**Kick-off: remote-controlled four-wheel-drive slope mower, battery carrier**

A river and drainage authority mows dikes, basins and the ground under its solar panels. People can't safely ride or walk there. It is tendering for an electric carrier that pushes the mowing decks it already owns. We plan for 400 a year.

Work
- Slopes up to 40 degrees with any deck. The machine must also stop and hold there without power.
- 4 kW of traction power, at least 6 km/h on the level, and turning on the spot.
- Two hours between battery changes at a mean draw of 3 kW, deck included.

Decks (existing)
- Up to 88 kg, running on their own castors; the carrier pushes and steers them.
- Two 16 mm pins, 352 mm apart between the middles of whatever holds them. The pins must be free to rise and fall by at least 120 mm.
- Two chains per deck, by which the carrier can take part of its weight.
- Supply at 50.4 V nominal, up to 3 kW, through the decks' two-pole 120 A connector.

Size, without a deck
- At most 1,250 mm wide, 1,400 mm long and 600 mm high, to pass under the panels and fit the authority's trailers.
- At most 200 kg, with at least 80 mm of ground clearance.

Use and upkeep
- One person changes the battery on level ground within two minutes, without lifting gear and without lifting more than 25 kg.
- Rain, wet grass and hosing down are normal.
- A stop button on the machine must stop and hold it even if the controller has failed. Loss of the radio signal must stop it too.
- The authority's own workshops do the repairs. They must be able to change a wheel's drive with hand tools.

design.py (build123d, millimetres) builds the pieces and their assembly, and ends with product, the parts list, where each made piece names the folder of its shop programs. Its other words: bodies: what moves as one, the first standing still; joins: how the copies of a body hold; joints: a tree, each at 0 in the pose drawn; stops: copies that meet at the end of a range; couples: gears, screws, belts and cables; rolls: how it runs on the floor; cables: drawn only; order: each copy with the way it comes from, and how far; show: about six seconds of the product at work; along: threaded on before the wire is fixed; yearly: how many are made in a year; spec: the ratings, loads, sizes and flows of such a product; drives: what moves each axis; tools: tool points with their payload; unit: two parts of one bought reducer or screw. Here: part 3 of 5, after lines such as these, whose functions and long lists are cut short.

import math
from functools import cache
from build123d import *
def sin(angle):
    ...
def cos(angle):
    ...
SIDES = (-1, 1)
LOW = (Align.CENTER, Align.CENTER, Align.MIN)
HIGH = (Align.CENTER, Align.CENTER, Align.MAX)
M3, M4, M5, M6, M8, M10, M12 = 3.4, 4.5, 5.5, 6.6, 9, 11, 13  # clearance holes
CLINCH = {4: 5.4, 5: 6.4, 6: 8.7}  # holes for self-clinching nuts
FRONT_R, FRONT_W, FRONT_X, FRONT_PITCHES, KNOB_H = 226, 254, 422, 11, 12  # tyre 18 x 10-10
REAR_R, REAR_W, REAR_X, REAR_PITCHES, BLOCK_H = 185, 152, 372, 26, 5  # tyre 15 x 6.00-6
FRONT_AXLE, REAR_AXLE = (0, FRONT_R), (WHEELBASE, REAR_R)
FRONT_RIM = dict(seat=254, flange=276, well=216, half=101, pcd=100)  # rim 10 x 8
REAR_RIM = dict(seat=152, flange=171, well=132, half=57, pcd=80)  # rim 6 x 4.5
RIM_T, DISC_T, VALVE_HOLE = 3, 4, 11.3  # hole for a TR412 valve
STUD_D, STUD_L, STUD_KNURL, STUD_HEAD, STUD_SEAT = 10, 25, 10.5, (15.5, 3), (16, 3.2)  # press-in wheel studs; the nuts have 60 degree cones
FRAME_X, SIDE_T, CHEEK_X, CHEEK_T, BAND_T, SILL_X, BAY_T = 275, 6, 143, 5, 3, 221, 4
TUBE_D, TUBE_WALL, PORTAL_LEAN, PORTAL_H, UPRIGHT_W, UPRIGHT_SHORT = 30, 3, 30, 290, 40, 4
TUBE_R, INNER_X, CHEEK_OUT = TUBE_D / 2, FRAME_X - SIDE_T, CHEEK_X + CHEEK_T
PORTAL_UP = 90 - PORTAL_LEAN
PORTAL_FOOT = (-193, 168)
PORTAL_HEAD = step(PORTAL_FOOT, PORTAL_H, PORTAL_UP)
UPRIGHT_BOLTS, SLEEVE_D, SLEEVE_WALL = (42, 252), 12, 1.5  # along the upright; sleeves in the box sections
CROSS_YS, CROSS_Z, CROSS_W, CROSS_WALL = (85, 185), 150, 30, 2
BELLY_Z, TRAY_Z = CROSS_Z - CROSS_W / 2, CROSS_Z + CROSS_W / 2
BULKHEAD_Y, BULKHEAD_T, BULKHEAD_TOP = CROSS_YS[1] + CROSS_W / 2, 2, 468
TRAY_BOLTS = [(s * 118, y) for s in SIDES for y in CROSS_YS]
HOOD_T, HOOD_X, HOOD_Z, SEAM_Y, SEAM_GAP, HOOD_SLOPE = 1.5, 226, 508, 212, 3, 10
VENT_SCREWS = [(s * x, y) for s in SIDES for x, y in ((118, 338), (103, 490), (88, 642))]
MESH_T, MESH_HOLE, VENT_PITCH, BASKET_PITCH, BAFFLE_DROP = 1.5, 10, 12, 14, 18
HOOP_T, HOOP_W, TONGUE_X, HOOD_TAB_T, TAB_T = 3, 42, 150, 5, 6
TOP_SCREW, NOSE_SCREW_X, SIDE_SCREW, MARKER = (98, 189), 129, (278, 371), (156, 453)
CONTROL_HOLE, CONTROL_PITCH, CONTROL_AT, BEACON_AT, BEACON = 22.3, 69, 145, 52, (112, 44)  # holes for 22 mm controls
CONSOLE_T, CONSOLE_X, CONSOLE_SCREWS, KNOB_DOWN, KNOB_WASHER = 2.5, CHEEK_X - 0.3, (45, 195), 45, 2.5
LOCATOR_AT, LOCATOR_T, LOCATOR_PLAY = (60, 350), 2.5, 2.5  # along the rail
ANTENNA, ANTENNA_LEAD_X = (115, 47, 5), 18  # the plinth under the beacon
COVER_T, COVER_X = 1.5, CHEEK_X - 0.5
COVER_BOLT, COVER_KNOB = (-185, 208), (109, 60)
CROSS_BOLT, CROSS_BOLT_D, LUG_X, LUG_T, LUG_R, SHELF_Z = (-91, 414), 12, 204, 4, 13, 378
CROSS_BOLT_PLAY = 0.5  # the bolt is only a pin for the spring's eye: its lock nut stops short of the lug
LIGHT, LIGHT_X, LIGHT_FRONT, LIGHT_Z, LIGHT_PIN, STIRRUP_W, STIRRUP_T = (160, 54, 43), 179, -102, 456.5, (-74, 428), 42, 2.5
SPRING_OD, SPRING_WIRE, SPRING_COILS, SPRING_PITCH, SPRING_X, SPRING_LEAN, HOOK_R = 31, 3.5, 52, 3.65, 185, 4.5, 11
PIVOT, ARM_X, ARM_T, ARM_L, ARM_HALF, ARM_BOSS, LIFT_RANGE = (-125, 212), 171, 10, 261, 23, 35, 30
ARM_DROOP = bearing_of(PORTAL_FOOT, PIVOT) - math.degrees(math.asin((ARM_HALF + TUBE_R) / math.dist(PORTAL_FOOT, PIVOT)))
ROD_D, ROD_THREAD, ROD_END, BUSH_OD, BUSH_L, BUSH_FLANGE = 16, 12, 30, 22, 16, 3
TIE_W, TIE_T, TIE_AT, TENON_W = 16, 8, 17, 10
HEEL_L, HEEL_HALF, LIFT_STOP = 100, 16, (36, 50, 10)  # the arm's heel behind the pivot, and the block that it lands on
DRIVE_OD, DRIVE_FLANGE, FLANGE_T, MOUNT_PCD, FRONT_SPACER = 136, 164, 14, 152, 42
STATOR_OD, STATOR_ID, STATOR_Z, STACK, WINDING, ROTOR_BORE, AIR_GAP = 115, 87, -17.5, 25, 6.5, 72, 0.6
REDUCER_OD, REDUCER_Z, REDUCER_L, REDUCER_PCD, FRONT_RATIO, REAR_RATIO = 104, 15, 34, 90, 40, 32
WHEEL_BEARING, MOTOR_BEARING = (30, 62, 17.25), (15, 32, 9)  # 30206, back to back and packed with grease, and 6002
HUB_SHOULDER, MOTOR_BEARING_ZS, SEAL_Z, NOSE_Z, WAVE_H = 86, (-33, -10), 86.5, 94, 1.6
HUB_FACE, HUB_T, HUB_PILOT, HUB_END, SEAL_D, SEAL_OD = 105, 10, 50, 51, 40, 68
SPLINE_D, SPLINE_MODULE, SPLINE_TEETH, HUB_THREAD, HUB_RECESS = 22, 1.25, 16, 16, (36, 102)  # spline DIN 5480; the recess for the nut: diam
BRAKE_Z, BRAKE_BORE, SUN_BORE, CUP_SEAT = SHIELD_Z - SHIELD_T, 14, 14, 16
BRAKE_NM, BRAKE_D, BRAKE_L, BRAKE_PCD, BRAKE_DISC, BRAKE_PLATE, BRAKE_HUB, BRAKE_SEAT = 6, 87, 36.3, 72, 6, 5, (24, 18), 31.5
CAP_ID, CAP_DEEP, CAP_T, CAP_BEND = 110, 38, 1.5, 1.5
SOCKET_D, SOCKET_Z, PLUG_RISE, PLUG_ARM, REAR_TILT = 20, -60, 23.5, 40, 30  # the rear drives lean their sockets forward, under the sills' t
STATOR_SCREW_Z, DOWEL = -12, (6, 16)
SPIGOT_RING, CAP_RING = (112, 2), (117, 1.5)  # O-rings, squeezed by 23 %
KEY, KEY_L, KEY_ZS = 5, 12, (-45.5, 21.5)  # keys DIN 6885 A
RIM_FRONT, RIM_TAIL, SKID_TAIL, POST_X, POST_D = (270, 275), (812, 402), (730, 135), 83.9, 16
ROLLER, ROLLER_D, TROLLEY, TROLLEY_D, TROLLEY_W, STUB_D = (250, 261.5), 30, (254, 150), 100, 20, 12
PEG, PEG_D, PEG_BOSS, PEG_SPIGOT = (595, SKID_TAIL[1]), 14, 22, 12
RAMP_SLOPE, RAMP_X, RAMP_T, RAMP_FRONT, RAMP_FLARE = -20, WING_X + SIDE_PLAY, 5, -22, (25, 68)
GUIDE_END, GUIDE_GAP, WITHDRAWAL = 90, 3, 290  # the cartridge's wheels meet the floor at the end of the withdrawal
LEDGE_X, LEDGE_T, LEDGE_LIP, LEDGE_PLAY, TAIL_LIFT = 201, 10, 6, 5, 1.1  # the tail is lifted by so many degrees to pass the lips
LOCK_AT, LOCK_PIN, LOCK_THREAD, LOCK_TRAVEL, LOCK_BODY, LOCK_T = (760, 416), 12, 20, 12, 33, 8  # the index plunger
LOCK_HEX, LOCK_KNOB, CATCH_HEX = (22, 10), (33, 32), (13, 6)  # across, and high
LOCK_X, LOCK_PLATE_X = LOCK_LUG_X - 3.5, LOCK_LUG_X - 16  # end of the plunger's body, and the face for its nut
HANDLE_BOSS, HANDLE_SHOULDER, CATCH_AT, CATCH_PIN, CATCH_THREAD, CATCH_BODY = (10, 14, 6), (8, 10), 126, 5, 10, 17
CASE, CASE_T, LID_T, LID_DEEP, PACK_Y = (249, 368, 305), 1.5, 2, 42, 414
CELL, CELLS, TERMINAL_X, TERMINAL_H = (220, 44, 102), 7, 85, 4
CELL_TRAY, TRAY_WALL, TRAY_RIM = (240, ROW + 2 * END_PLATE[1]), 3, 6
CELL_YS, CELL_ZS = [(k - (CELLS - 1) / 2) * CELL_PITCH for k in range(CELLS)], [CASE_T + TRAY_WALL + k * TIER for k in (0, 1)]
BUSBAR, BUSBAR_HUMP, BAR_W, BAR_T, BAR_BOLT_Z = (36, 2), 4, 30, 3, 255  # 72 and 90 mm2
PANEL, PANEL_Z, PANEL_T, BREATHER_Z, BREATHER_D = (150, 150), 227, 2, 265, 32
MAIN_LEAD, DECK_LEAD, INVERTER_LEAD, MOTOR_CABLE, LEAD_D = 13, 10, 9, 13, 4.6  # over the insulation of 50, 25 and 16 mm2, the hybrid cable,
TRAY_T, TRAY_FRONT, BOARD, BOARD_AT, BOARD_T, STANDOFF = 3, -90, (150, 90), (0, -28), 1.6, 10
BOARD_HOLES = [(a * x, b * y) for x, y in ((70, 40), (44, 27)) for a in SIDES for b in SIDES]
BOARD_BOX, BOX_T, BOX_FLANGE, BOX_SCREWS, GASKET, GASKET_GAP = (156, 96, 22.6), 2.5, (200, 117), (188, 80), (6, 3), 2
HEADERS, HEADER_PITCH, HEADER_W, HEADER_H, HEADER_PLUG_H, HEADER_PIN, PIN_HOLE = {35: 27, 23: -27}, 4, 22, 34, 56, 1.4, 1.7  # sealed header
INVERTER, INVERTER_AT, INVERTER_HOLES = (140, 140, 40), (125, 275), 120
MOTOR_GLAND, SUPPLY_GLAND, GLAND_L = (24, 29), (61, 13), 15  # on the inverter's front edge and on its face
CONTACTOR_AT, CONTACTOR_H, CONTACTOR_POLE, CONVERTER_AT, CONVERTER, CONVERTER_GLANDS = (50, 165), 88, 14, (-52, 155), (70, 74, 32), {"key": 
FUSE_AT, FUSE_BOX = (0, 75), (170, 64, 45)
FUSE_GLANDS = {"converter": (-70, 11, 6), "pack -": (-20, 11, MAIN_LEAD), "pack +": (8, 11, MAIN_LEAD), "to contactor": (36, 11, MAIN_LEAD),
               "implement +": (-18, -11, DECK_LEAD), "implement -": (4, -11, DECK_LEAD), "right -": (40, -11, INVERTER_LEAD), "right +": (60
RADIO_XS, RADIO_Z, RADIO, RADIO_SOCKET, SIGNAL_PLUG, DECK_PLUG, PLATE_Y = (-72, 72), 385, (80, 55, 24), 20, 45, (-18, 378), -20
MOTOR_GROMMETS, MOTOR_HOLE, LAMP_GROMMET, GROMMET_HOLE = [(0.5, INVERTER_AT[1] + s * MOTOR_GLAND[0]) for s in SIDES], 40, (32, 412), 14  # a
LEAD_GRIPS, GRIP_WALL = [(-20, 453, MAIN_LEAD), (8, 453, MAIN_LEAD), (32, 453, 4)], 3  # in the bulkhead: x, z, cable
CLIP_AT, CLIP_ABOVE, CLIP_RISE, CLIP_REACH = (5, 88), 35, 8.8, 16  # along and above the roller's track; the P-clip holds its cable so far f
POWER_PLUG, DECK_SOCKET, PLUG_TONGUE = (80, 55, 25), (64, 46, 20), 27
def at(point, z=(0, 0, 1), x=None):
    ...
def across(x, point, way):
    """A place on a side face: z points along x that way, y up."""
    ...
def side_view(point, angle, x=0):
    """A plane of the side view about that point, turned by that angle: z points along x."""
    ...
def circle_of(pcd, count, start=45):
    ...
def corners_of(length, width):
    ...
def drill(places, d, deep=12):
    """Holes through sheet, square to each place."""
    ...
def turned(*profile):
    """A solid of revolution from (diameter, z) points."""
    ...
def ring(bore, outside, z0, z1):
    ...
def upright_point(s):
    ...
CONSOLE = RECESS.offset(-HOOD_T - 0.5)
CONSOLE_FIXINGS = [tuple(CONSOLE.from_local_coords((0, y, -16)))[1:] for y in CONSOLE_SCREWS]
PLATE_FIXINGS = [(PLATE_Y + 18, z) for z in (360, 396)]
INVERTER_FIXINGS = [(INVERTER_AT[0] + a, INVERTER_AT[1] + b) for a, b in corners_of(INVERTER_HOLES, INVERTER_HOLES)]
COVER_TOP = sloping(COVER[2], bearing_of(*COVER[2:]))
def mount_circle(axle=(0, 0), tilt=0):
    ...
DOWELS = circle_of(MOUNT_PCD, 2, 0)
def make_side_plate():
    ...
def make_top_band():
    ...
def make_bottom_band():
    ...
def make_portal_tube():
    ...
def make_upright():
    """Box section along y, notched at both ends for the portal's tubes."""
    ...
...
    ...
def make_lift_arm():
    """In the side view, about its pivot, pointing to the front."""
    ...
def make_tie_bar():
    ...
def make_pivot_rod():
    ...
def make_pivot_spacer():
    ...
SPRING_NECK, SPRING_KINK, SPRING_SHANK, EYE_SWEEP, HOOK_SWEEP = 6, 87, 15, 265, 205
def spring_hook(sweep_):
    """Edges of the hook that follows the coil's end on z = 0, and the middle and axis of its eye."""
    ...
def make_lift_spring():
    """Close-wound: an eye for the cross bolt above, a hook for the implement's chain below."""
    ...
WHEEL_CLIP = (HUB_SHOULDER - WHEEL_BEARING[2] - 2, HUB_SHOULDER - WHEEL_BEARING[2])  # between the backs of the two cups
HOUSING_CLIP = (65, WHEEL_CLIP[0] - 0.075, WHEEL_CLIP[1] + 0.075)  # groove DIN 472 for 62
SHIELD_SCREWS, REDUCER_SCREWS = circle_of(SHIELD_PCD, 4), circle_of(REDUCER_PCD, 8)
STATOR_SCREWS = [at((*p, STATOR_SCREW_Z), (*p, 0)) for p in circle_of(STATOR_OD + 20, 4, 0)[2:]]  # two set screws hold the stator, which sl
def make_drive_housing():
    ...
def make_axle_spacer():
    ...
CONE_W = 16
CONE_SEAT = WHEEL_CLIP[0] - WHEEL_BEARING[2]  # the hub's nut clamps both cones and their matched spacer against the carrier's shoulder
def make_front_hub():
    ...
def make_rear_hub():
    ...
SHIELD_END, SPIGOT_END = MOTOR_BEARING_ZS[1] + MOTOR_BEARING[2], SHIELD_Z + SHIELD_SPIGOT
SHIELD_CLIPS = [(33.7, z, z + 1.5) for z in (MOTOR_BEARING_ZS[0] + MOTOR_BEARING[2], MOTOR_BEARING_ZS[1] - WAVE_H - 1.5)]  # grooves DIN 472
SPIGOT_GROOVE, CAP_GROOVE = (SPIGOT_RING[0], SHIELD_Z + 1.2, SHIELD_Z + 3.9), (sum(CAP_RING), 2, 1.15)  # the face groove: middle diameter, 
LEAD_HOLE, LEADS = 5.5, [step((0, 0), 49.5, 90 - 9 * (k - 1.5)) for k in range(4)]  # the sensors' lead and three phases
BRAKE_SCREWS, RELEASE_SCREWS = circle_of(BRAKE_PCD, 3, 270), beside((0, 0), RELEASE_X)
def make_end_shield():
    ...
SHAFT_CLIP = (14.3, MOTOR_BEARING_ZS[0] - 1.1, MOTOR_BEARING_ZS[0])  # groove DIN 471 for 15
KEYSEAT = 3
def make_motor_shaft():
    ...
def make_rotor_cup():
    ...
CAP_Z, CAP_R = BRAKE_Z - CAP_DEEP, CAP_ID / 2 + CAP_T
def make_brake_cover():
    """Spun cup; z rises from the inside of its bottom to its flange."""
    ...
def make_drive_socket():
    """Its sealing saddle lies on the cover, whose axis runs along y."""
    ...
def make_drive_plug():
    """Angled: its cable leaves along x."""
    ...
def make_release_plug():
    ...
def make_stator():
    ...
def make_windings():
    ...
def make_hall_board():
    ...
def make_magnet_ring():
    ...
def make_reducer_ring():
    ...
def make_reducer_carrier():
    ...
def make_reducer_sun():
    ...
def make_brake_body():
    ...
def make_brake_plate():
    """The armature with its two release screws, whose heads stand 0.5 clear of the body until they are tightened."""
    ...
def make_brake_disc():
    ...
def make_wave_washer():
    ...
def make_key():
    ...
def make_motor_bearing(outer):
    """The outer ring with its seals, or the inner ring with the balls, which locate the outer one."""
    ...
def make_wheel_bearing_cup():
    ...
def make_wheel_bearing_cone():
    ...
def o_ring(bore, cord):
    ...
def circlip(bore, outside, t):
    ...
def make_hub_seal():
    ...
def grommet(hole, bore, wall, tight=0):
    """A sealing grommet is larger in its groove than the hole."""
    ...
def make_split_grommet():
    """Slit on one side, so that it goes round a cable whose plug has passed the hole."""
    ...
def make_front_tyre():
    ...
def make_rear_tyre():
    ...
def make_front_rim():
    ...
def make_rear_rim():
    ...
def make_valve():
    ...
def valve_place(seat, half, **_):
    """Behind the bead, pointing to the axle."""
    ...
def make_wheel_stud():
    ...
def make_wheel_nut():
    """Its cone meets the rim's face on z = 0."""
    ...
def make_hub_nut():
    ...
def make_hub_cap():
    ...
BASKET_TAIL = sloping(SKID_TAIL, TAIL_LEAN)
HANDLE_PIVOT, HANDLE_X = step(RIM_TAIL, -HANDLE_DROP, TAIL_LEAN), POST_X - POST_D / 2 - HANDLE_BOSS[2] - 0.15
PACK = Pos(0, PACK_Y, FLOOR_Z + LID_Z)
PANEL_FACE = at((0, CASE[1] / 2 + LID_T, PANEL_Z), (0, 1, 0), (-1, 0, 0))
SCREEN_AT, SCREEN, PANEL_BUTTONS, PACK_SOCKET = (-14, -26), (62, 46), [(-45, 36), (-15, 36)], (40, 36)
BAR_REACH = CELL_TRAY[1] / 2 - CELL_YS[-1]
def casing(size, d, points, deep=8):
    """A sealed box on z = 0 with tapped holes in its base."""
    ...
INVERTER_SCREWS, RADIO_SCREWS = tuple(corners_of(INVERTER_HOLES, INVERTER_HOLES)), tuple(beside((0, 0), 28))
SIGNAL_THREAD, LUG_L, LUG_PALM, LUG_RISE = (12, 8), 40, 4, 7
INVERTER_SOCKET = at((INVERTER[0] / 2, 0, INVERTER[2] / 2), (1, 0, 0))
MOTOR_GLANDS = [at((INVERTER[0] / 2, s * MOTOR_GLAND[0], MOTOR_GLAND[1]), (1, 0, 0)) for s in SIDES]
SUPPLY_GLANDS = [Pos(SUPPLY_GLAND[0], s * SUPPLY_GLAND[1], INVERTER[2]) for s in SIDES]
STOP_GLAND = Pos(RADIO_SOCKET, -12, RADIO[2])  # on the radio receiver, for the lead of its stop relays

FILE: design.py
def glands(places, d):
    """Cable glands on a unit, for cables of that diameter."""
    with Locations(*places):
        add(turned((0, 0), (d + 8, 0), (d + 8, 4), (d + 5, 4), (d + 5, 6), (d + 7, 6), (d + 7, GLAND_L - 3), (d + 2, GLAND_L), (0, GLAND_L)))


def signal_socket(place):
    """An M12 socket in a unit's face."""
    drill([place], SIGNAL_THREAD[0], 2 * SIGNAL_THREAD[1] + 2)


@cache
def make_inverter():
    with BuildPart() as inverter:
        add(casing(INVERTER, 5, INVERTER_SCREWS, 10))
        with Locations((0, 0, INVERTER[2])), GridLocations(11, 0, 9, 1):
            Box(5, 96, 12, mode=Mode.SUBTRACT)
        glands(MOTOR_GLANDS, MOTOR_CABLE)
        glands(SUPPLY_GLANDS, INVERTER_LEAD)
        signal_socket(INVERTER_SOCKET)
    return inverter.part


def radio_unit(side):
    """Its M12 socket lies toward the cheek, its antenna's socket toward the middle."""
    with BuildPart() as box:
        add(casing(RADIO, 5, RADIO_SCREWS))
        signal_socket(Pos(side * RADIO_SOCKET, 0, RADIO[2]))
        with Locations((-side * (RADIO_SOCKET + 8), 18, RADIO[2])):
            add(hexagon(8, 10))
    return box.part


@cache
def make_radio_receiver():
    with BuildPart() as receiver:
        add(radio_unit(-1))
        glands([STOP_GLAND], 4)
    return receiver.part


@cache
def make_telemetry_unit():
    return radio_unit(1)


@cache
def make_signal_plug():
    d, length = SIGNAL_THREAD
    return turned((0, -length), (d, -length), (d, 0), (15, 0), (15, 10), (13, 10), (14.5, 13), (14.5, 28), (9, SIGNAL_PLUG), (0, SIGNAL_PLUG))


HEADER_FLANGE = BOARD_BOX[2] + TRAY_T - STANDOFF - BOARD_T  # over the board; it squeezes its gasket against the cover's roof
LATCH_Z, LATCH_W, LATCH_BARB = 26, 10, 0.6


@cache
def header(ways):
    length = header_length(ways)
    with BuildPart() as part:
        with BuildSketch():
            RectangleRounded(length, HEADER_W, 3)
        extrude(amount=HEADER_H)
        with BuildSketch(Plane.XY.offset(HEADER_FLANGE)):
            RectangleRounded(length + 14, HEADER_W + 14, 10)
        extrude(amount=-3)
        with BuildSketch(Plane.XY.offset(HEADER_H)):
            RectangleRounded(length - 4, HEADER_W - 4, 1)
        extrude(amount=-14, mode=Mode.SUBTRACT)
        with BuildSketch(Plane.YZ):
            Polygon((HEADER_W / 2, LATCH_Z), (HEADER_W / 2 + LATCH_BARB, LATCH_Z), (HEADER_W / 2, LATCH_Z + 3), align=None)
        extrude(amount=LATCH_W / 2 - 2.5, both=True)
        with Locations(*header_pins(ways)):
            Cylinder(HEADER_PIN / 2, BOARD_T + 1.5, align=HIGH)
    return part.part


@cache
def header_plug(ways):
    """Its skirt goes over the header, and a tongue of the skirt latches behind the barb."""
    length, skirt = header_length(ways), LATCH_Z - 4
    with BuildPart() as plug:
        with BuildSketch(Plane.XY.offset(skirt)):
            RectangleRounded(length + 3.4, HEADER_W + 3.4, 4.7)
        extrude(amount=HEADER_PLUG_H - skirt)
        with BuildSketch(Plane.XY.offset(skirt)):
            RectangleRounded(length + 0.2, HEADER_W + 0.2, 3.1)
        extrude(amount=HEADER_H - skirt, mode=Mode.SUBTRACT)
        with Locations((0, HEADER_W / 2 + 1, skirt)), GridLocations(LATCH_W + 1, 0, 2, 1):
            Box(1, 3, HEADER_H - skirt + 8, align=LOW, mode=Mode.SUBTRACT)
        with Locations((0, HEADER_W / 2 - 0.4, HEADER_H)):
            Box(LATCH_W + 2, 1, 8, align=LOW, mode=Mode.SUBTRACT)
        with Locations((0, HEADER_W / 2 + 1, LATCH_Z - 0.1)):
            Box(LATCH_W - 4.6, 2, 3.4, align=LOW, mode=Mode.SUBTRACT)
    return plug.part


def footed(holes, width, body):
    """A unit on a foot with screw holes."""
    with BuildPart() as unit:
        with BuildSketch():
            RectangleRounded(2 * max(holes)[0] + 14, width, 5)
            with Locations(*holes):
                Circle(M5 / 2, mode=Mode.SUBTRACT)
        extrude(amount=4)
        add(body)
    return unit.part


@cache
def make_contactor():
    """Its two studs lie under a sealed cover."""
    top = CONTACTOR_H - GLAND_L
    with BuildPart() as body:
        Cylinder(27, top - 20, align=LOW)
        with BuildSketch(Plane.XY.offset(top)):
            SlotOverall(52, 30)
        extrude(amount=-20)
        glands([Pos(x, 0, top) for x, _ in beside((0, 0), CONTACTOR_POLE)], MAIN_LEAD)
    return footed(CONTACTOR_FEET, 40, body.part)


CONVERTER_GLAND_Y = 10 - CONVERTER[1] / 2


@cache
def make_converter():
    with BuildPart() as body:
        Box(*CONVERTER, align=LOW)
        with Locations((0, 10, CONVERTER[2])), GridLocations(8, 0, 8, 1):
            Box(4, CONVERTER[1] - 20, 14, mode=Mode.SUBTRACT)
        glands([Pos(x, CONVERTER_GLAND_Y, CONVERTER[2]) for x in CONVERTER_GLANDS.values()], 6)
    return footed(CONVERTER_FEET, 30, body.part)


@cache
def make_fuse_box():
    with BuildPart() as body:
        with BuildSketch():
            RectangleRounded(*FUSE_BOX[:2], 6)
        extrude(amount=FUSE_BOX[2])
        with BuildSketch(Plane.XY.offset(FUSE_BOX[2] - 14)):  # the lid's seam
            RectangleRounded(FUSE_BOX[0] + 3, FUSE_BOX[1] + 3, 7.5)
        extrude(amount=4)
        for x, y, d in FUSE_GLANDS.values():
            glands([Pos(x, y, FUSE_BOX[2])], d)
    return footed(FUSE_FEET, 74, body.part)

@cache
def power_connector(size, holes=(), tongue=PLUG_TONGUE):
    """Two-pole connector lying on z = 0; its mouth is at +x, with the tongue of its mate inside."""
    length, width, high = size
    with BuildPart() as plug:
        Box(length, width - 6, high - 2, align=LOW)
        with Locations((length * 0.3, 0)):
            Box(length * 0.4, width, high, align=LOW)
        with Locations((length / 2, 0, high / 2)):
            Box(2 * tongue, width - 8, high - 8, mode=Mode.SUBTRACT)
        with Locations((-length * 0.3, 0, high - 2)), GridLocations(5, width - 14, 5, 2):
            Box(2, 8, 2, mode=Mode.SUBTRACT)
        for p in holes:
            drill([p], M4, 3 * high)
    return plug.part


@cache
def make_battery_plug():
    length, width, high = POWER_PLUG
    with BuildPart() as plug:
        Box(length - PLUG_TONGUE, width - 6, high - 2, align=(Align.MIN, Align.CENTER, Align.MIN))
        with Locations((length - PLUG_TONGUE - 16, 0, high - 2)), GridLocations(5, width - 14, 5, 2):
            Box(2, 8, 2, mode=Mode.SUBTRACT)
        with Locations((0, 0, high / 2)):
            Box(PLUG_TONGUE, width - 8.2, high - 8.2, align=(Align.MAX, Align.CENTER, Align.CENTER))
    return plug.part


LIGHT_LUGS = STIRRUP_W / 2 - STIRRUP_T
LIGHT_EYE = (LIGHT_PIN[0] - LIGHT_FRONT, LIGHT_PIN[1] - LIGHT_Z)


@cache
def make_light_body():
    """Finned housing; its face lies on y = 0."""
    width, deep, high = LIGHT
    with BuildPart() as lamp:
        with BuildSketch(Plane.XZ) as face:
            with BuildLine():
                ends = [(a * (width / 2 - 2), b * (high / 2 - 3.5)) for a, b in ((-1, -1), (1, -1), (1, 1), (-1, 1))]
                for a, b, bulge in zip(ends, ends[1:] + ends[:1], (3.5, 2, 3.5, 2)):
                    SagittaArc(a, b, -bulge)
            make_face()
            fillet(face.vertices(), 5)
        extrude(amount=-deep)
        with BuildSketch(Plane.XY):
            Polygon((-width / 2, 0), (width / 2, 0), (width / 2, 22), (width / 2 - 22, deep - 6), (0, deep), (22 - width / 2, deep - 6), (-width / 2, 22), align=None)
        extrude(amount=high, both=True, mode=Mode.INTERSECT)
        with BuildSketch(Plane.YZ):
            with Locations((10 + deep / 2, 0)):
                Rectangle(deep, 2 * high)
            Polygon((0, -high), (24, -high), (24, 0), (16, high / 2 - 8), (0, high / 2 - 8), align=None, mode=Mode.SUBTRACT)
        gap = extrude(amount=2, both=True, mode=Mode.PRIVATE)
        with GridLocations(6.6, 0, 22, 1):
            add(gap, mode=Mode.SUBTRACT)
        with BuildSketch(Plane.XZ):
            RectangleRounded(width - 22, high - 15, 3)
        extrude(amount=-8, mode=Mode.SUBTRACT)
        with Locations(*[(s * (LIGHT_LUGS - 4), LIGHT_EYE[0], LIGHT_EYE[1] + 5) for s in SIDES]):
            Box(8, 14, 22)
        drill([across(0, LIGHT_EYE, 1)], 5, STIRRUP_W)
    return lamp.part


@cache
def make_light_reflector():
    with BuildPart() as reflector:
        with BuildSketch(Plane.XZ.offset(-1)):
            RectangleRounded(LIGHT[0] - 22.2, LIGHT[2] - 15.2, 3)
        extrude(amount=-7)
        with Locations(at((0, 1, 0), (0, 1, 0), (1, 0, 0))), GridLocations(20.4, 0, 6, 1):
            Cone(10, 3.5, 6, align=LOW, mode=Mode.SUBTRACT)
            with Locations((0, 0, 6)):
                Cylinder(2.5, 2, align=HIGH)
    return reflector.part


def control(*front, deep=0):
    """A 22 mm control: what shows over the panel, its threaded barrel, and the contacts behind."""
    return turned((0, -14 - deep), (19, -14 - deep), (19, -14), (22, -14), (22, 0), *front)


@cache
def make_stop_body():
    return control((29.5, 0), (29.5, 11), (27, 13), (18.2, 13), (18.2, 2), (0, 2), deep=33)


@cache
def make_stop_head():
    with BuildPart() as head:
        add(turned((0, 7), (18, 7), (18, 18), (28, 18), (32, 21), (40, 25), (40, 29), (36, 32.5), (25, 33.9), (24.5, 33.4), (24, 34), (0, 34.5)))
        with Locations((0, 0, 24)), PolarLocations(20.3, 36):  # grip ribs
            Cylinder(1, 7, align=LOW, mode=Mode.SUBTRACT)
    return head.part


@cache
def make_key_switch():
    return control((34, 0), (34, 1.5), (27, 5), (21, 5), (21, 16), (19, 17.5), (15.2, 17.5), (15.2, 5), (0, 5), deep=26)


@cache
def make_key_barrel():
    with BuildPart() as barrel:
        add(turned((0, 5), (15, 5), (15, 17.5), (12, 17.5), (11, 16.8), (0, 16.8)))
        with Locations((0, 0, 17)):
            Box(1.8, 8, 16, mode=Mode.SUBTRACT)
    return barrel.part


@cache
def make_lit_button():
    return control((28, 0), (28, 4), (27, 5), (0, 5), deep=26)


@cache
def make_button_lens():
    return turned((0, 5), (26, 5), (26, 9), (25, 10.5), (22, 11), (21.5, 10.6), (21, 11), (0, 11.5))


@cache
def make_marker_lamp():
    with BuildPart() as lamp:
        add(control((42, 0), (42, 3), (36, 5.5), (20, 7), (0, 7.3), deep=2))
        with BuildSketch():
            SlotOverall(58, 12, rotation=45)
        extrude(amount=2.5)
        with Locations((0, 0, 2.5)), PolarLocations(24.5, 2, 45):  # the screws of its lens
            add(turned((0, 0), (6, 0), (5.4, 1.2), (3, 2), (0, 2)))
    return lamp.part


@cache
def make_panel_socket():
    return control((26, 0), (26, 2.5), (18, 3), (18, 7), (0, 7), deep=8)


@cache
def make_ring_nut():
    with BuildPart() as nut:
        with BuildSketch():
            RegularPolygon(26.5 / 2, 8, major_radius=False)
            Circle(22 / 2, mode=Mode.SUBTRACT)
        extrude(amount=5)
    return nut.part


BEACON_STUD = 16


@cache
def make_beacon():
    with BuildPart() as lamp:
        with BuildSketch():
            SlotOverall(*BEACON)
        extrude(amount=3)
        with BuildSketch():
            SlotOverall(BEACON[0] - 5, BEACON[1] - 5)
        extrude(amount=10)
        fillet(lamp.edges().group_by(Axis.Z)[-1], 4)
        with BuildSketch(Plane.XY.offset(3)):  # the rim round the lens
            SlotOverall(*BEACON)
            SlotOverall(BEACON[0] - 3, BEACON[1] - 3, mode=Mode.SUBTRACT)
        extrude(amount=2.5)
        with Locations((0, 0, 10)), GridLocations(19, 0, 5, 1):  # a lens over each LED
            add(turned((0, 0), (9, 0), (6, 0.8), (0, 1.2)))
        with Locations(*[(x, 0) for x, _ in BEACON_STUDS]):
            Cylinder(5 / 2, BEACON_STUD, align=HIGH)
    return lamp.part


@cache
def make_antenna():
    """A flat oval on the console, open to the sky through the recess; the beacon's studs clamp it, and its lead passes through."""
    with BuildPart() as plinth:
        with BuildSketch():
            SlotOverall(*ANTENNA[:2])
            with Locations((0, 0), *[(x, 0) for x, _ in BEACON_STUDS]):
                Circle(M5 / 2, mode=Mode.SUBTRACT)
        extrude(amount=ANTENNA[2])
    return plinth.part


@cache
def make_controller_board():
    with BuildPart() as board:
        with BuildSketch():
            Rectangle(*BOARD)
            with Locations(*BOARD_HOLES):
                Circle(3.2 / 2, mode=Mode.SUBTRACT)
            with Locations(*[(a, y + b) for ways, y in HEADERS.items() for a, b in header_pins(ways)]):
                Circle(PIN_HOLE / 2, mode=Mode.SUBTRACT)
        extrude(amount=BOARD_T)
    return board.part


@cache
def make_cover_knob():
    return turned((0, -12), (6, -12), (6, 0), (16, 0), (20, 3), (20, 12), (17, 14), (0, 14.5))


@cache
def make_hood_knob():
    with BuildPart() as knob_:
        add(turned((0, -12), (6, -12), (6, 0), (24, 0), (24, 3), (16, 8), (14, 16), (0, 16)))
        with BuildSketch(Plane.XZ):
            with Locations((0, 21)):
                RectangleRounded(34, 17, 6)
        extrude(amount=4.5, both=True)
    return knob_.part


@cache
def make_buffer():
    return turned((0, 18), (6, 18), (6, 0), (25, 0), (25, -18), (22, -20), (0, -20))


@cache
def plunger_body(thread, pitch, pin, length, af, head):
    """An index plunger's sleeve; the underside of its hexagon lies on z = 0."""
    with BuildPart() as body:
        Cylinder(thread / 2, length, align=HIGH)
        chamfer(body.edges().group_by(Axis.Z)[0], 0.6 * pitch)
        with BuildSketch():
            RegularPolygon(af / 2, 6, major_radius=False)
        extrude(amount=head)
        Cylinder(pin / 2 + 0.03, 4 * length, mode=Mode.SUBTRACT)
    return body.part


@cache
def make_lock_pin():
    low, r, high = LOCK_HEX[1] + 0.3, LOCK_KNOB[0] / 2, LOCK_KNOB[1]
    with BuildPart() as plunger:
        with Locations((0, 0, -LOCK_BODY - LOCK_TRAVEL)):
            Cylinder(LOCK_PIN / 2, LOCK_BODY + LOCK_TRAVEL + low + 1, align=LOW)
        chamfer(plunger.edges().group_by(Axis.Z)[0], 0.08 * LOCK_PIN)
        with BuildSketch(Plane.XZ):
            with BuildLine():
                neck = Spline((0.62 * r, low), (0.94 * r, low + 0.55 * high), tangents=((-0.1, 1), (1, 0.9)))
                edge = ThreePointArc(neck @ 1, (r, low + 0.65 * high), (0.93 * r, low + 0.76 * high))
                crown = Spline(edge @ 1, (0, low + high), tangents=((-0.6, 0.5), (-1, 0)))
                Polyline(crown @ 1, (0, low), neck @ 0)
            make_face()
        revolve(axis=Axis.Z)
    return plunger.part


@cache
def make_catch_pin():
    tip, top = -CATCH_BODY - CATCH_PIN, CATCH_HEX[1] + 0.2
    with BuildPart() as pin:
        add(turned((0, tip), (CATCH_PIN - 1, tip), (CATCH_PIN, tip + 0.5), (CATCH_PIN, top), (7, top), (7, top + 7), (0, top + 7)))
        with Locations((0, 0, top + 16)):
            Torus(12, 1, rotation=(0, 90, 0))
    return pin.part


@cache
def make_shoulder_screw():
    """The end of its shoulder lies on z = 0."""
    d, length = HANDLE_SHOULDER
    thread = [(0, -11), (4.8, -11), (6, -10.4), (6, -2.6), (4.58, -2.6), (4.58, 0)]
    shoulder = [(d - 0.48, 0), (d, 0.24), (d, length - 2), (0.94 * d, length - 2), (0.94 * d, length)]
    return socketed([*thread, *shoulder, (13, length), (13, length + 4.98), (11.96, length + 5.5), (0, length + 5.5)], 4, length + 5.5, 3.3)


@cache
def make_cable_lug():
    """Its palm lies on z = 0 about the bolt; the lead enters along x."""
    with BuildPart() as lug:
        with BuildSketch():
            with Locations((4, 0)):
                RectangleRounded(28, 20, 5)
            Circle(8.4 / 2, mode=Mode.SUBTRACT)
        extrude(amount=LUG_PALM)
        with Locations(at((LUG_L, 0, LUG_RISE), (1, 0, 0))):
            Cylinder(LUG_RISE - 0.2, LUG_L - 14, align=HIGH)
    return lug.part


@cache
def make_breather():
    with BuildPart() as vent:
        add(turned((24, -10), (BREATHER_D, -10), (BREATHER_D, 0), (40, 0), (40, 9), (37, 11), (0, 11), (0, 8), (24, 8)))
        with Locations((0, 0, 5.5)), PolarLocations(16, 6):
            Box(12, 9, 3, mode=Mode.SUBTRACT)
    return vent.part


@cache
def make_pivot_bush():
    seat, end = BUSH_OD + 0.04, BUSH_FLANGE - BUSH_L
    return turned((ROD_D, end), (seat - 0.8, end), (seat, end + 0.4), (seat, 0), (BUSH_OD + 6, 0), (BUSH_OD + 6, BUSH_FLANGE), (ROD_D, BUSH_FLANGE))


@cache
def lead_bush(d):
    return turned((d, -2), (d + 8, -2), (d + 8, 0), (d + 4.4, 0), (d + 4.4, PANEL_T), (d, PANEL_T))


@cache
def make_cable_clip():
    """The cable runs along y above the origin; the screw stands at +x."""
    with BuildPart() as clip:
        with BuildSketch(Plane.XZ):
            with Locations((0, CLIP_RISE)):
                Circle(CLIP_RISE)
            Rectangle(CLIP_REACH + 6, 1.8, align=(Align.MIN, Align.MIN))
            with Locations((0, CLIP_RISE)):
                Circle(MOTOR_CABLE / 2, mode=Mode.SUBTRACT)
        extrude(amount=6, both=True)
        drill([(CLIP_REACH, 0)], 4.3)
    return clip.part


# ---------------------------------------------------------------- Standard parts
KEY_AF = {3: 2.5, 4: 3, 5: 4, 6: 5, 8: 6}
HEX_AF = {5: 8, 6: 10, 8: 13, 10: 16, 12: 18}


def shank(d, length):
    return (0, -length), (0.78 * d, -length), (d, 0.11 * d - length), (d, 0)


def socketed(profile, af, top, deep):
    with BuildPart() as screw:
        add(turned(*profile))
        with BuildSketch(Plane.XY.offset(top)):
            RegularPolygon(af / 2, 6, major_radius=False)
        extrude(amount=-deep, mode=Mode.SUBTRACT)
    return screw.part


@cache
def cap_screw(d, length):
    head = {3: 5.5, 4: 7, 5: 8.5, 6: 10, 8: 13}[d]
    return socketed([*shank(d, length), (head, 0), (head, 0.9 * d), (0.9 * head, d), (0, d)], KEY_AF[d], d, 0.55 * d)


@cache
def button_screw(d, length):
    head, high = {4: 7.6, 5: 9.5, 6: 10.5}[d], 0.55 * d
    return socketed([*shank(d, length), (head, 0), (head, 0.15 * high), (0.9 * head, 0.4 * high), (0.68 * head, 0.76 * high), (0.42 * head, high), (0, high)], d - 2 if d > 4 else 2.5, high, 0.6 * high)


@cache
def set_screw(d, length):
    return socketed([*shank(d, length), (0, 0)], d / 2, 0, 0.65 * d)


@cache
def rod(d, low, top=0):
    """A dowel or a threaded rod."""
    return turned((0, low), (d - 1.2, low), (d, low + 0.6), (d, top - 0.6), (d - 1.2, top), (0, top))


@cache
def hexagon(af, high, bore=0):
    with BuildPart() as part:
        with BuildSketch():
            RegularPolygon(af / 2, 6, major_radius=False)
        extrude(amount=high)
        add(turned((bore, 0), (af - 0.2, 0), (1.16 * af, 0.06 * af), (1.16 * af, high - 0.06 * af), (af - 0.2, high), (bore, high)), mode=Mode.INTERSECT)
    return part.part


@cache
def hex_bolt(d, length):
    with BuildPart() as bolt:
        add(hexagon(HEX_AF[d], {6: 4, 8: 5.3, 10: 6.4, 12: 7.5}[d]))
        add(turned(*shank(d, length), (0, 0)))
    return bolt.part


@cache
def lock_nut(d):
    high, top = {5: (4.7, 6.2), 6: (5.2, 7), 8: (6.8, 9.2), 12: (10.8, 14.4)}[d]
    with BuildPart() as nut:
        add(hexagon(HEX_AF[d], high, d))
        add(turned((d, high), (0.94 * HEX_AF[d], high), (0.8 * HEX_AF[d], top), (d, top)))
    return nut.part


@cache
def washer(d):
    return ring(*{8: (8.4, 16, 0, 1.6), 12: (13, 24, 0, 2.5)}[d])


@cache
def make_tapping_screw():
    with BuildPart() as screw:
        add(turned((0, -9.5), (0.8, -9.5), (4.2, -6.1), (4.2, 0), (8, 0), (8, 2), (5.2, 3.5), (0, 3.5)))
        with Locations(*[Location((0, 0, 3.5), (0, 0, a)) for a in (0, 90)]):
            Box(4, 0.9, 3.6, mode=Mode.SUBTRACT)
    return screw.part


@cache
def clinch_nut(d):
    body, high = {4: (7.9, 2), 5: (8.7, 2), 6: (11, 4)}[d]
    return turned((d, -0.9), (CLINCH[d], -0.9), (CLINCH[d], 0), (body, 0), (body, high), (d, high))


# ---------------------------------------------------------------- Places; of a pair, the left copy (-x) comes first
def pair(x, y=0, z=0):
    return [Pos(s * x, y, z) for s in SIDES]


def facing(x, *points, way=1):
    """On both sides' faces at x, pointing outward, or inward for way = -1."""
    return [across(s * x, point, s * way) for s in SIDES for point in points]


def on(place, points, z=0, flip=False):
    return [place * Location((*point, z), (180 * flip, 0, 0)) for point in points]


HUBS = facing(FRAME_X + FRONT_SPACER, FRONT_AXLE) + facing(FRAME_X, REAR_AXLE)
DRIVES = [place * Rot(0, 0, tilt) for place, tilt in zip(HUBS, (0, 0, -REAR_TILT, REAR_TILT))]
DRIVE_SOCKETS = [drive * at((0, CAP_R, SOCKET_Z), (0, 1, 0), (1, 0, 0)) for drive in DRIVES]
DRIVE_PLUGS = [place * Rot(0, 0, turn) for place, turn in zip(DRIVE_SOCKETS, (90, 90, 5, 175))]
FRONT_WHEELS, REAR_WHEELS = facing(FRONT_X, FRONT_AXLE), facing(REAR_X, REAR_AXLE)
TREAD_TURNS = (41, 169)
RIMS = [place * Rot(0, 0, turn) for place, turn in zip(FRONT_WHEELS + REAR_WHEELS, (270, 180, 90, 90))]
BRAKE = at((0, 0, BRAKE_Z), (0, 0, -1), (-1, 0, 0))
WHEEL_BEARINGS = [Location((0, 0, WHEEL_CLIP[0]), (180, 0, 0)), Pos(0, 0, WHEEL_CLIP[1])]
LIFT = Pos(0, *PIVOT) * Rot(ARM_DROOP, 0, 0)
TRAY = Pos(0, 0, TRAY_Z + TRAY_T)
BOX = TRAY * Pos(*BOARD_AT, GASKET_GAP)
CONTROLS = on(CONSOLE.location, [(k * CONTROL_PITCH, CONTROL_AT) for k in (-1, 0, 1)])
MARKERS, PANEL_CONTROLS = facing(HOOD_X, MARKER), on(PANEL_FACE, PANEL_BUTTONS, PANEL_T)
RADIOS = [at((x, BULKHEAD_Y, RADIO_Z), (0, -1, 0), (1, 0, 0)) for x in RADIO_XS]
GRIPS = [at((x, BULKHEAD_Y, z), (0, 1, 0)) for x, z, _ in LEAD_GRIPS]
INVERTERS = [at((s * CHEEK_X, *INVERTER_AT), (-s, 0, 0), (0, -1, 0)) for s in SIDES]
SIGNAL_PLUGS = [place * INVERTER_SOCKET for place in INVERTERS] + [place * Pos(s * RADIO_SOCKET, 0, RADIO[2]) for place, s in zip(RADIOS, SIDES)]
REAR_HEADER, FRONT_HEADER = (Pos(BOARD_AT[0], BOARD_AT[1] + y, TRAY_Z + STANDOFF + BOARD_T) * Rot(0, 0, 180 * (y < 0)) for y in HEADERS.values())
PLUNGER = LOCK.location * Location((0, 0, LOCK_X - LOCK_BODY), (180, 0, 0))
HANDLE_ARMS = [at((s * HANDLE_X, *HANDLE_PIVOT), (s, 0, 0), Vector(s, 0, 0).cross(BASKET_TAIL.y_dir)) for s in SIDES]
CATCH = HANDLE_ARMS[1] * Location((0, CATCH_AT, POST_X - POST_D / 2 - 0.5 - HANDLE_X - CATCH_BODY), (180, 0, 0))
RED_SOCKET = PANEL_FACE * Pos(*PACK_SOCKET, PANEL_T)
RED_PLUG = RED_SOCKET * Pos(POWER_PLUG[0] / 2, 0)
TERMINAL_ZS = [z + CELL[2] + TERMINAL_H for z in CELL_ZS]
LONG_BARS = [Pos(s * TERMINAL_X, s * CELL_YS[-1], TERMINAL_ZS[0]) * Rot(0, 0, 90 - 90 * s) for s in SIDES]  # pack minus, and the link to the upper tier
SHORT_BARS = [Pos(s * TERMINAL_X, s * CELL_YS[-1], TERMINAL_ZS[1]) * Rot(0, 0, 45 * s - 45) for s in SIDES]  # pack plus, and the same link
LUGS = [at((-TERMINAL_X, -CELL_TRAY[1] / 2 - BAR_T, BAR_BOLT_Z), (0, 1, 0), (1, 0, 0)), at((BAR_REACH + BAR_T - TERMINAL_X, CELL_YS[0], BAR_BOLT_Z), (1, 0, 0), (0, 1, 0))]
BAR_FACES = [*LUGS, at((TERMINAL_X, CELL_TRAY[1] / 2 + BAR_T, BAR_BOLT_Z), (0, -1, 0))]
BREATHER = PACK * at((0, -CASE[1] / 2 - LID_T, BREATHER_Z), (0, -1, 0))


def behind(places, t):
    """On the far side of a sheet, pointing away from it."""
    return [place * Location((0, 0, -t), (180, 0, 0)) for place in places]


def on_bay_plates(z):
    return [RAMP.location * Location((s * (SILL_X - BAY_T), 0, z), (0, 90 + 90 * s, 0)) for s in SIDES]


def in_drives(*places, drives=DRIVES):
    return [drive * (Pos(0, 0, place) if isinstance(place, (int, float)) else place) for drive in drives for place in places]


def studs(z):
    return [place for hub_, size in zip(HUBS, 2 * [FRONT_RIM] + 2 * [REAR_RIM]) for place in on(hub_, circle_of(size["pcd"], 4), z)]


def spring_place(side):
    """Hanging from its cross bolt along the portal, its lower end pushed out by the arm."""
    eye, up = spring_hook(EYE_SWEEP)[1], Vector(-side * sin(SPRING_LEAN), cos(SPRING_LEAN) * cos(PORTAL_UP), cos(SPRING_LEAN) * sin(PORTAL_UP))
    middle = Vector(side * SPRING_X, *CROSS_BOLT) - up * (HOOK_R - SPRING_WIRE / 2 - CROSS_BOLT_D / 2 - 0.08)
    hook = Plane(eye.position, x_dir=(eye.direction.X, eye.direction.Y, 0), z_dir=(0, 0, 1))
    return at(middle, up, up.cross(Vector(1, 0, 0)).cross(up)) * hook.location.inverse()


def locator_place(side, along):
    inward, point = -SKIRT_SIDE.z_dir, RAIL_FRONT + RAIL_WAY * along
    return at((side * point.X, point.Y, point.Z), (RAIL_WAY.X, side * RAIL_WAY.Y, side * RAIL_WAY.Z), (side * inward.X, inward.Y, inward.Z))


def copies(shape, places):
    return [place * shape for place in places]


if __name__ == "__main__":
    assembly = Compound(children=[
        *copies(make_cheek(), pair(CHEEK_X + CHEEK_T / 2)),  # Cheek
        *copies(make_portal_tube(), [Pos(0, *PORTAL_FOOT), Pos(0, *PORTAL_HEAD)]),  # Portal tube
        *copies(make_cross_tube(), [Pos(0, y, CROSS_Z) for y in CROSS_YS]),  # Cross tube
        *copies(make_cross_tube_sleeve(), on(Pos(), TRAY_BOLTS, BELLY_Z)),  # Cross tube sleeve
        Pos(0, BULKHEAD_Y) * make_bulkhead(),  # Bulkhead-1
        *copies(make_upright(), [p * Rot(PORTAL_UP, 0, 0) for p in pair(INNER_X - UPRIGHT_W / 2, *PORTAL_FOOT)]),  # Upright
        *copies(make_upright_sleeve(), facing(INNER_X, *map(upright_point, UPRIGHT_BOLTS), way=-1)),  # Upright sleeve
        *copies(make_side_plate(), pair(FRAME_X - SIDE_T / 2)),  # Side plate
        *copies(make_top_band(), pair((INNER_X + SILL_X) / 2)),  # Top band
        *copies(make_bottom_band(), pair((INNER_X + SILL_X) / 2)),  # Bottom band
        *copies(make_bay_plate(), pair(SILL_X - BAY_T / 2)),  # Bay plate
        *copies(make_ramp(), on_bay_plates(-(ROLLER_D + RAMP_T) / 2)),  # Ramp
        *copies(make_peg_ledge(), [side_view(PEG, RAMP_SLOPE, s * (LEDGE_X + LEDGE_T / 2)).location for s in SIDES]),  # Peg ledge
        *copies(make_guide(), on_bay_plates((ROLLER_D + RAMP_T) / 2 + GUIDE_GAP)),  # Guide
        *copies(make_lift_stop(), [LIFT * Rot(-LIFT_RANGE, 0, 0) * p for p in pair(CHEEK_OUT + LIFT_STOP[0] / 2, HEEL_L - 20, -HEEL_HALF)]),  # Lift stop
        make_hoop(),  # Hoop-1
        *copies(clinch_nut(5), behind(TOP_SCREWS + SIDE_SCREWS, HOOD_T + HOOP_T)),  # Hoop nut
        make_rail(),  # Rail-1
        *copies(make_rail_foot(), [at((s * RAIL_FRONT.X, RAIL_FRONT.Y, RAIL_FRONT.Z), (-s * RAIL_WAY.X, -RAIL_WAY.Y, -RAIL_WAY.Z), Vector(s * RAIL_WAY.X, RAIL_WAY.Y, 0).cross(Vector(0, 0, 1))) for s in SIDES]),  # Rail foot
        make_left_spring_bracket(),  # Left spring bracket-1
        make_right_spring_bracket(),  # Right spring bracket-1
        *copies(make_cover_tab(), [COVER_TOP.location * Pos(s * COVER_KNOB[0], COVER_KNOB[1], -COVER_T) * Rot(0, 0, 90 - 90 * s) for s in SIDES]),  # Cover tab
        *copies(make_hood_tab(), [p * Pos(0, 0, -HOOD_T) for p in NOSE_SCREWS]),  # Hood tab
        LOCK.location * Pos(0, 0, LOCK_PLATE_X) * make_lock_plate(),  # Lock plate-1
        KNOB_PLACE * Pos(0, 0, -HOOD_T - KNOB_WASHER) * make_knob_plate(),  # Knob plate-1
        KNOB_PLACE * ring(6.5, 20, -HOOD_T - KNOB_WASHER, -HOOD_T),  # Knob washer-1
        *copies(hex_bolt(8, 60), facing(FRAME_X, *map(upright_point, UPRIGHT_BOLTS))),  # Upright bolt
        *copies(washer(8), facing(INNER_X - UPRIGHT_W, *map(upright_point, UPRIGHT_BOLTS), way=-1)),  # Upright washer
        *copies(lock_nut(8), facing(INNER_X - UPRIGHT_W - 1.6, *map(upright_point, UPRIGHT_BOLTS), way=-1)),  # Upright nut

        *copies(make_drive_housing(), DRIVES),  # Drive housing
        *copies(make_axle_spacer(), facing(FRAME_X, FRONT_AXLE)),  # Axle spacer
        *copies(rod(DOWEL[0], 0, DOWEL[1]), facing(INNER_X, *[(a, FRONT_R + b) for a, b in DOWELS])),  # Spacer dowel
        *copies(cap_screw(6, 65), in_drives(*on(Pos(), mount_circle(), FLANGE_T), drives=DRIVES[:2])),  # Front drive screw
        *copies(cap_screw(6, 20), in_drives(*on(Pos(), mount_circle(), FLANGE_T), drives=DRIVES[2:])),  # Rear drive screw
        *copies(make_wheel_bearing_cup(), in_drives(*WHEEL_BEARINGS)),  # Wheel bearing outer
        *copies(make_wheel_bearing_cone(), in_drives(*WHEEL_BEARINGS)),  # Wheel bearing inner
        *copies(circlip(55, HOUSING_CLIP[0], 2), in_drives(WHEEL_CLIP[0])),  # Housing circlip
        *copies(ring(30.2, 38, CONE_W, 2 * WHEEL_BEARING[2] + 2 - CONE_W), in_drives(CONE_SEAT)),  # Cone spacer
        *copies(make_hub_nut(), in_drives(HUB_RECESS[1], drives=HUBS)),  # Hub nut
        *copies(make_hub_seal(), in_drives(SEAL_Z)),  # Hub seal
        *copies(make_front_hub(), HUBS[:2]),  # Front hub
        *copies(make_rear_hub(), HUBS[2:]),  # Rear hub
        *copies(make_reducer_ring(), in_drives(REDUCER_Z, drives=DRIVES[:2])),  # Front reducer ring
        *copies(make_reducer_carrier(), in_drives(REDUCER_Z, drives=HUBS[:2])),  # Front reducer carrier
        *copies(make_reducer_sun(), in_drives(REDUCER_Z, drives=DRIVES[:2])),  # Front reducer sun
        *copies(make_reducer_ring(), in_drives(REDUCER_Z, drives=DRIVES[2:])),  # Rear reducer ring
        *copies(make_reducer_carrier(), in_drives(REDUCER_Z, drives=HUBS[2:])),  # Rear reducer carrier
        *copies(make_reducer_sun(), in_drives(REDUCER_Z, drives=DRIVES[2:])),  # Rear reducer sun
        *copies(cap_screw(6, 35), in_drives(*on(Pos(), REDUCER_SCREWS, REDUCER_Z + 8, True))),  # Reducer screw
        *copies(make_stator(), in_drives(STATOR_Z)),  # Stator
        *copies(set_screw(6, 10), in_drives(*STATOR_SCREWS)),  # Stator screw
        *copies(make_windings(), in_drives(STATOR_Z)),  # Windings
        *copies(make_hall_board(), in_drives(STATOR_Z - WINDING)),  # Hall board
        *copies(make_magnet_ring(), in_drives(STATOR_Z)),  # Magnet ring
        *copies(make_rotor_cup(), DRIVES),  # Rotor cup
        *copies(make_motor_shaft(), DRIVES),  # Motor shaft
        *copies(make_key(), in_drives(*[at((0, BRAKE_BORE / 2 - KEYSEAT, z), (0, 1, 0), (0, 0, 1)) for z in KEY_ZS])),  # Key
        *copies(make_end_shield(), DRIVES),  # End shield
        *copies(o_ring(*SPIGOT_RING), in_drives(sum(SPIGOT_GROOVE[1:]) / 2)),  # Spigot O-ring
        *copies(o_ring(*CAP_RING), in_drives(BRAKE_Z + CAP_GROOVE[2] - CAP_RING[1] / 2)),  # Cover O-ring
        *copies(ring(LEAD_D, LEAD_HOLE + 0.2, BRAKE_Z - 1, SPIGOT_END + 1), in_drives(*on(Pos(), LEADS))),  # Lead sleeve

        *copies(make_motor_bearing(True), in_drives(*MOTOR_BEARING_ZS)),  # Motor bearing outer
        *copies(make_motor_bearing(False), in_drives(*MOTOR_BEARING_ZS)),  # Motor bearing inner
        *copies(circlip(27.5, SHIELD_CLIPS[0][0], 1.2), in_drives(SHIELD_CLIPS[0][1], SHIELD_CLIPS[1][2] - 1.2)),  # Shield circlip
        *copies(make_wave_washer(), in_drives(SHIELD_CLIPS[1][2])),  # Wave washer
        *copies(circlip(SHAFT_CLIP[0], 19, 1), in_drives(SHAFT_CLIP[2] - 1)),  # Shaft circlip
        *copies(make_brake_body(), in_drives(BRAKE)),  # Brake body
        *copies(make_brake_plate(), in_drives(BRAKE)),  # Brake plate
        *copies(make_brake_disc(), in_drives(BRAKE)),  # Brake disc
        *copies(cap_screw(4, 40), in_drives(*on(BRAKE, BRAKE_SCREWS, BRAKE_SEAT))),  # Brake screw
        *copies(make_brake_cover(), in_drives(CAP_Z)),  # Brake cover
        *copies(make_release_plug(), in_drives(*on(Pos(), RELEASE_SCREWS, CAP_Z))),  # Release plug
        *copies(cap_screw(4, 12), in_drives(*on(Pos(), SHIELD_SCREWS, BRAKE_Z - CAP_T, True))),  # Shield screw
        *copies(make_drive_socket(), DRIVE_SOCKETS),  # Drive socket
        *copies(hexagon(24, 3, SOCKET_D), behind(DRIVE_SOCKETS, CAP_R - math.sqrt((CAP_ID / 2) ** 2 - (12 / cos(30)) ** 2))),  # Drive socket nut
        *copies(make_drive_plug(), DRIVE_PLUGS),  # Drive plug

        *copies(make_front_tyre(), [place * Rot(0, 0, turn) for place, turn in zip(FRONT_WHEELS, TREAD_TURNS)]),  # Front tyre
        *copies(make_rear_tyre(), [Pos(s * REAR_X, *REAR_AXLE) * Rot(0, -90, 0) for s in SIDES]),  # Rear tyre
        *copies(make_front_rim(), RIMS[:2]),  # Front rim
        *copies(make_rear_rim(), RIMS[2:]),  # Rear rim
        *copies(make_valve(), [place * valve_place(**size) for place, size in zip(RIMS, 2 * [FRONT_RIM] + 2 * [REAR_RIM])]),  # Valve
        *copies(make_wheel_stud(), studs(HUB_FACE - HUB_T + STUD_SEAT[1])),  # Wheel stud
        *copies(make_wheel_nut(), studs(HUB_FACE + DISC_T)),  # Wheel nut
        *copies(make_hub_cap(), in_drives(HUB_FACE + DISC_T)),  # Hub cap

        *copies(make_lift_arm(), [LIFT * p for p in pair(ARM_X + ARM_T / 2)]),  # Lift arm
        *copies(make_tie_bar(), [LIFT * Pos(0, 0, s * (TIE_AT + TIE_T / 2)) for s in SIDES]),  # Tie bar
        across(0, PIVOT, 1) * make_pivot_rod(),  # Pivot rod-1
        *copies(make_pivot_spacer(), facing(ARM_X, PIVOT, way=-1)),  # Pivot spacer
        *copies(make_pivot_bush(), facing(CHEEK_OUT, PIVOT)),  # Pivot bush
        *copies(washer(12), facing(ARM_X + ARM_T, PIVOT)),  # Pivot washer
        *copies(lock_nut(12), facing(ARM_X + ARM_T + 2.5, PIVOT)),  # Pivot nut
        *copies(make_lift_spring(), map(spring_place, SIDES)),  # Lift spring
        *copies(hex_bolt(CROSS_BOLT_D, 80), facing(CHEEK_X, CROSS_BOLT, way=-1)),  # Cross bolt
        *copies(lock_nut(CROSS_BOLT_D), facing(LUG_X + LUG_T + CROSS_BOLT_PLAY, CROSS_BOLT)),  # Cross bolt nut
        *copies(make_buffer(), pair(LIGHT_X, LIGHT_PIN[0], SHELF_Z - LUG_T)),  # Buffer
        *copies(lock_nut(6), pair(LIGHT_X, LIGHT_PIN[0], SHELF_Z + STIRRUP_T)),  # Buffer nut
        *copies(make_light_stirrup(), [p * Rot(180, 0, 0) for p in pair(LIGHT_X, LIGHT_PIN[0], SHELF_Z)]),  # Light stirrup
        *copies(make_light_body(), pair(LIGHT_X, LIGHT_FRONT, LIGHT_Z)),  # Work light
        *copies(make_light_reflector(), pair(LIGHT_X, LIGHT_FRONT, LIGHT_Z)),  # Work light reflector
        *copies(button_screw(5, 10), [p * q for p in pair(LIGHT_X) for q in facing(STIRRUP_W / 2, LIGHT_PIN)]),  # Light screw

        make_front_cover(),  # Front cover-1
        COVER_TOP.location * make_edge_trim(),  # Edge trim-1
        *copies(make_cover_knob(), on(COVER_TOP.location, [(s * COVER_KNOB[0], COVER_KNOB[1]) for s in SIDES])),  # Cover knob
        *copies(hex_bolt(6, 12), facing(CHEEK_OUT, COVER_BOLT)),  # Cover bolt
        *copies(clinch_nut(6), facing(COVER_X - COVER_T, COVER_BOLT, way=-1) + on(TRAY, TRAY_BOLTS)),  # Clinch nut
        make_front_hood(),  # Front hood-1
        make_recess(),  # Recess-1
        *copies(button_screw(5, 8), TOP_SCREWS + NOSE_SCREWS + SIDE_SCREWS),  # Hood screw
        *copies(make_marker_lamp(), MARKERS),  # Marker lamp
        make_hood_top(),  # Hood top-1
        make_hood_skirt(),  # Hood skirt-1
        *copies(make_hood_tongue(), pair(TONGUE_X)),  # Hood tongue
        *copies(make_hood_locator(), [locator_place(s, along) for s in SIDES for along in LOCATOR_AT]),  # Hood locator
        SKIRT_TAIL.location * make_hood_trim(),  # Hood trim-1
        KNOB_PLACE * make_hood_knob(),  # Hood knob-1
        Pos(0, 0, HOOD_Z - HOOD_T) * make_vent_mesh(),  # Vent mesh-1
        Pos(0, 0, HOOD_Z - HOOD_T - MESH_T - BAFFLE_DROP) * make_vent_baffle(),  # Vent baffle-1
        *copies(button_screw(5, 30), on(Pos(), VENT_SCREWS, HOOD_Z)),  # Vent screw
        *copies(ring(5.3, 10, 0, BAFFLE_DROP), on(Pos(), VENT_SCREWS, HOOD_Z - HOOD_T - MESH_T, True)),  # Vent spacer
        *copies(lock_nut(5), on(Pos(), VENT_SCREWS, HOOD_Z - 2 * HOOD_T - MESH_T - BAFFLE_DROP, True) + on(CONSOLE.location, BEACON_STUDS, -CONSOLE_T, True)),  # Small lock nut

        CONSOLE.location * make_console(),  # Console-1
        CONTROLS[0] * make_key_switch(),  # Key switch-1
        CONTROLS[0] * make_key_barrel(),  # Key barrel-1
        CONTROLS[1] * make_stop_body(),  # Stop switch-1
        CONTROLS[1] * make_stop_head(),  # Stop mushroom-1
        *copies(make_lit_button(), [CONTROLS[2], PACK * PANEL_CONTROLS[0]]),  # Power button
        *copies(make_button_lens(), [CONTROLS[2], PACK * PANEL_CONTROLS[0]]),  # Button lens
        *copies(make_ring_nut(), behind(CONTROLS, CONSOLE_T) + behind(MARKERS, HOOD_T) + behind([PACK * p for p in PANEL_CONTROLS], PANEL_T)),  # Ring nut
        CONSOLE.location * Pos(0, BEACON_AT) * make_antenna(),  # Antenna-1
        CONSOLE.location * Pos(0, BEACON_AT, ANTENNA[2]) * make_beacon(),  # Beacon-1
        *copies(button_screw(5, 12), facing(CHEEK_OUT, *CONSOLE_FIXINGS, *PLATE_FIXINGS, *INVERTER_FIXINGS)),  # Cheek screw
        *copies(clinch_nut(5), behind(facing(CONSOLE_X, *CONSOLE_FIXINGS) + facing(CONSOLE_X, *PLATE_FIXINGS), CONSOLE_T)),  # Flange nut
        SOCKET_PLATE * make_socket_plate(),  # Socket plate-1
        SOCKET_PLATE * Pos(DECK_PLUG[0], 0) * power_connector(DECK_SOCKET, tuple((x - DECK_PLUG[0], y) for x, y in SOCKET_FIXINGS), 18),  # Implement socket-1
        *copies(cap_screw(4, 25), on(SOCKET_PLATE, SOCKET_FIXINGS, DECK_SOCKET[2] - 2)),  # Socket screw
        *copies(clinch_nut(4), behind(on(SOCKET_PLATE, SOCKET_FIXINGS), CONSOLE_T)),  # Socket nut
        *copies(make_inverter(), INVERTERS),  # Inverter
        RADIOS[0] * make_radio_receiver(),  # Radio receiver-1
        RADIOS[1] * make_telemetry_unit(),  # Telemetry unit-1
        *copies(make_signal_plug(), SIGNAL_PLUGS),  # Signal plug
        *copies(button_screw(5, 8), [at((x, BULKHEAD_Y + BULKHEAD_T, z), (0, 1, 0)) for x, z in RADIO_FIXINGS]),  # Radio screw
        *copies(grommet(GROMMET_HOLE, 10, CHEEK_T), facing(CHEEK_X, LAMP_GROMMET)),  # Cheek grommet
        *copies(make_split_grommet(), facing(CHEEK_X, *MOTOR_GROMMETS)),  # Motor grommet
        *copies(grommet(MAIN_LEAD + 2 * GRIP_WALL, MAIN_LEAD, BULKHEAD_T), GRIPS[:2]),  # Power lead grip
        GRIPS[2] * grommet(4 + 2 * GRIP_WALL, 4, BULKHEAD_T),  # Pilot lead grip-1
        *copies(make_cable_clip(), [at(TRACK.from_local_coords((along, CLIP_ABOVE, s * (SILL_X - BAY_T))), (-s, 0, 0), TRACK.y_dir) for s in SIDES for along in CLIP_AT]),  # Cable clip
        *copies(button_screw(4, 8), facing(SILL_X - BAY_T - 1.8, *CLIP_SCREWS, way=-1)),  # Clip screw
        make_belly_plate(),  # Belly plate-1
        Pos(0, 0, TRAY_Z) * make_electronics_tray(),  # Electronics tray-1
        *copies(hex_bolt(6, 40), on(Pos(), TRAY_BOLTS, BELLY_Z - 2, True)),  # Belly bolt
        TRAY * Pos(*CONTACTOR_AT) * make_contactor(),  # Contactor-1
        TRAY * Pos(*CONVERTER_AT) * make_converter(),  # Converter-1
        TRAY * Pos(*FUSE_AT) * make_fuse_box(),  # Fuse box-1
        *copies(cap_screw(5, 10), on(TRAY, UNIT_FIXINGS, 4)),  # Unit screw
        *copies(clinch_nut(5), behind(on(TRAY, UNIT_FIXINGS), TRAY_T)),  # Unit nut
        *copies(ring(3, 4.2, 0, STANDOFF), on(TRAY, BOARD_FIXINGS, -TRAY_T)),  # Standoff
        Pos(*BOARD_AT, TRAY_Z + STANDOFF) * make_controller_board(),  # Controller board-1
        *copies(cap_screw(3, 8), on(Pos(), BOARD_FIXINGS, TRAY_Z + STANDOFF + BOARD_T)),  # Board screw
        BOX * make_board_cover(),  # Board cover-1
        BOX * foam_frame(BOARD_BOX[0] + 14, BOARD_BOX[1] + 14, 12),  # Board gasket-1
        REAR_HEADER * header(35),  # Rear header-1
        FRONT_HEADER * header(23),  # Front header-1
        REAR_HEADER * Pos(0, 0, HEADER_FLANGE + GASKET_GAP) * foam_frame(header_length(35) + 14, HEADER_W + 14, 10),  # Rear header gasket-1
        FRONT_HEADER * Pos(0, 0, HEADER_FLANGE + GASKET_GAP) * foam_frame(header_length(23) + 14, HEADER_W + 14, 10),  # Front header gasket-1
        REAR_HEADER * header_plug(35),  # Rear loom plug-1
        FRONT_HEADER * header_plug(23),  # Front loom plug-1
        *copies(cap_screw(4, 10), on(BOX, corners_of(*BOX_SCREWS), BOX_T)),  # Board cover screw
        *copies(clinch_nut(4), behind(on(TRAY, BOX_FIXINGS), TRAY_T)),  # Board cover nut
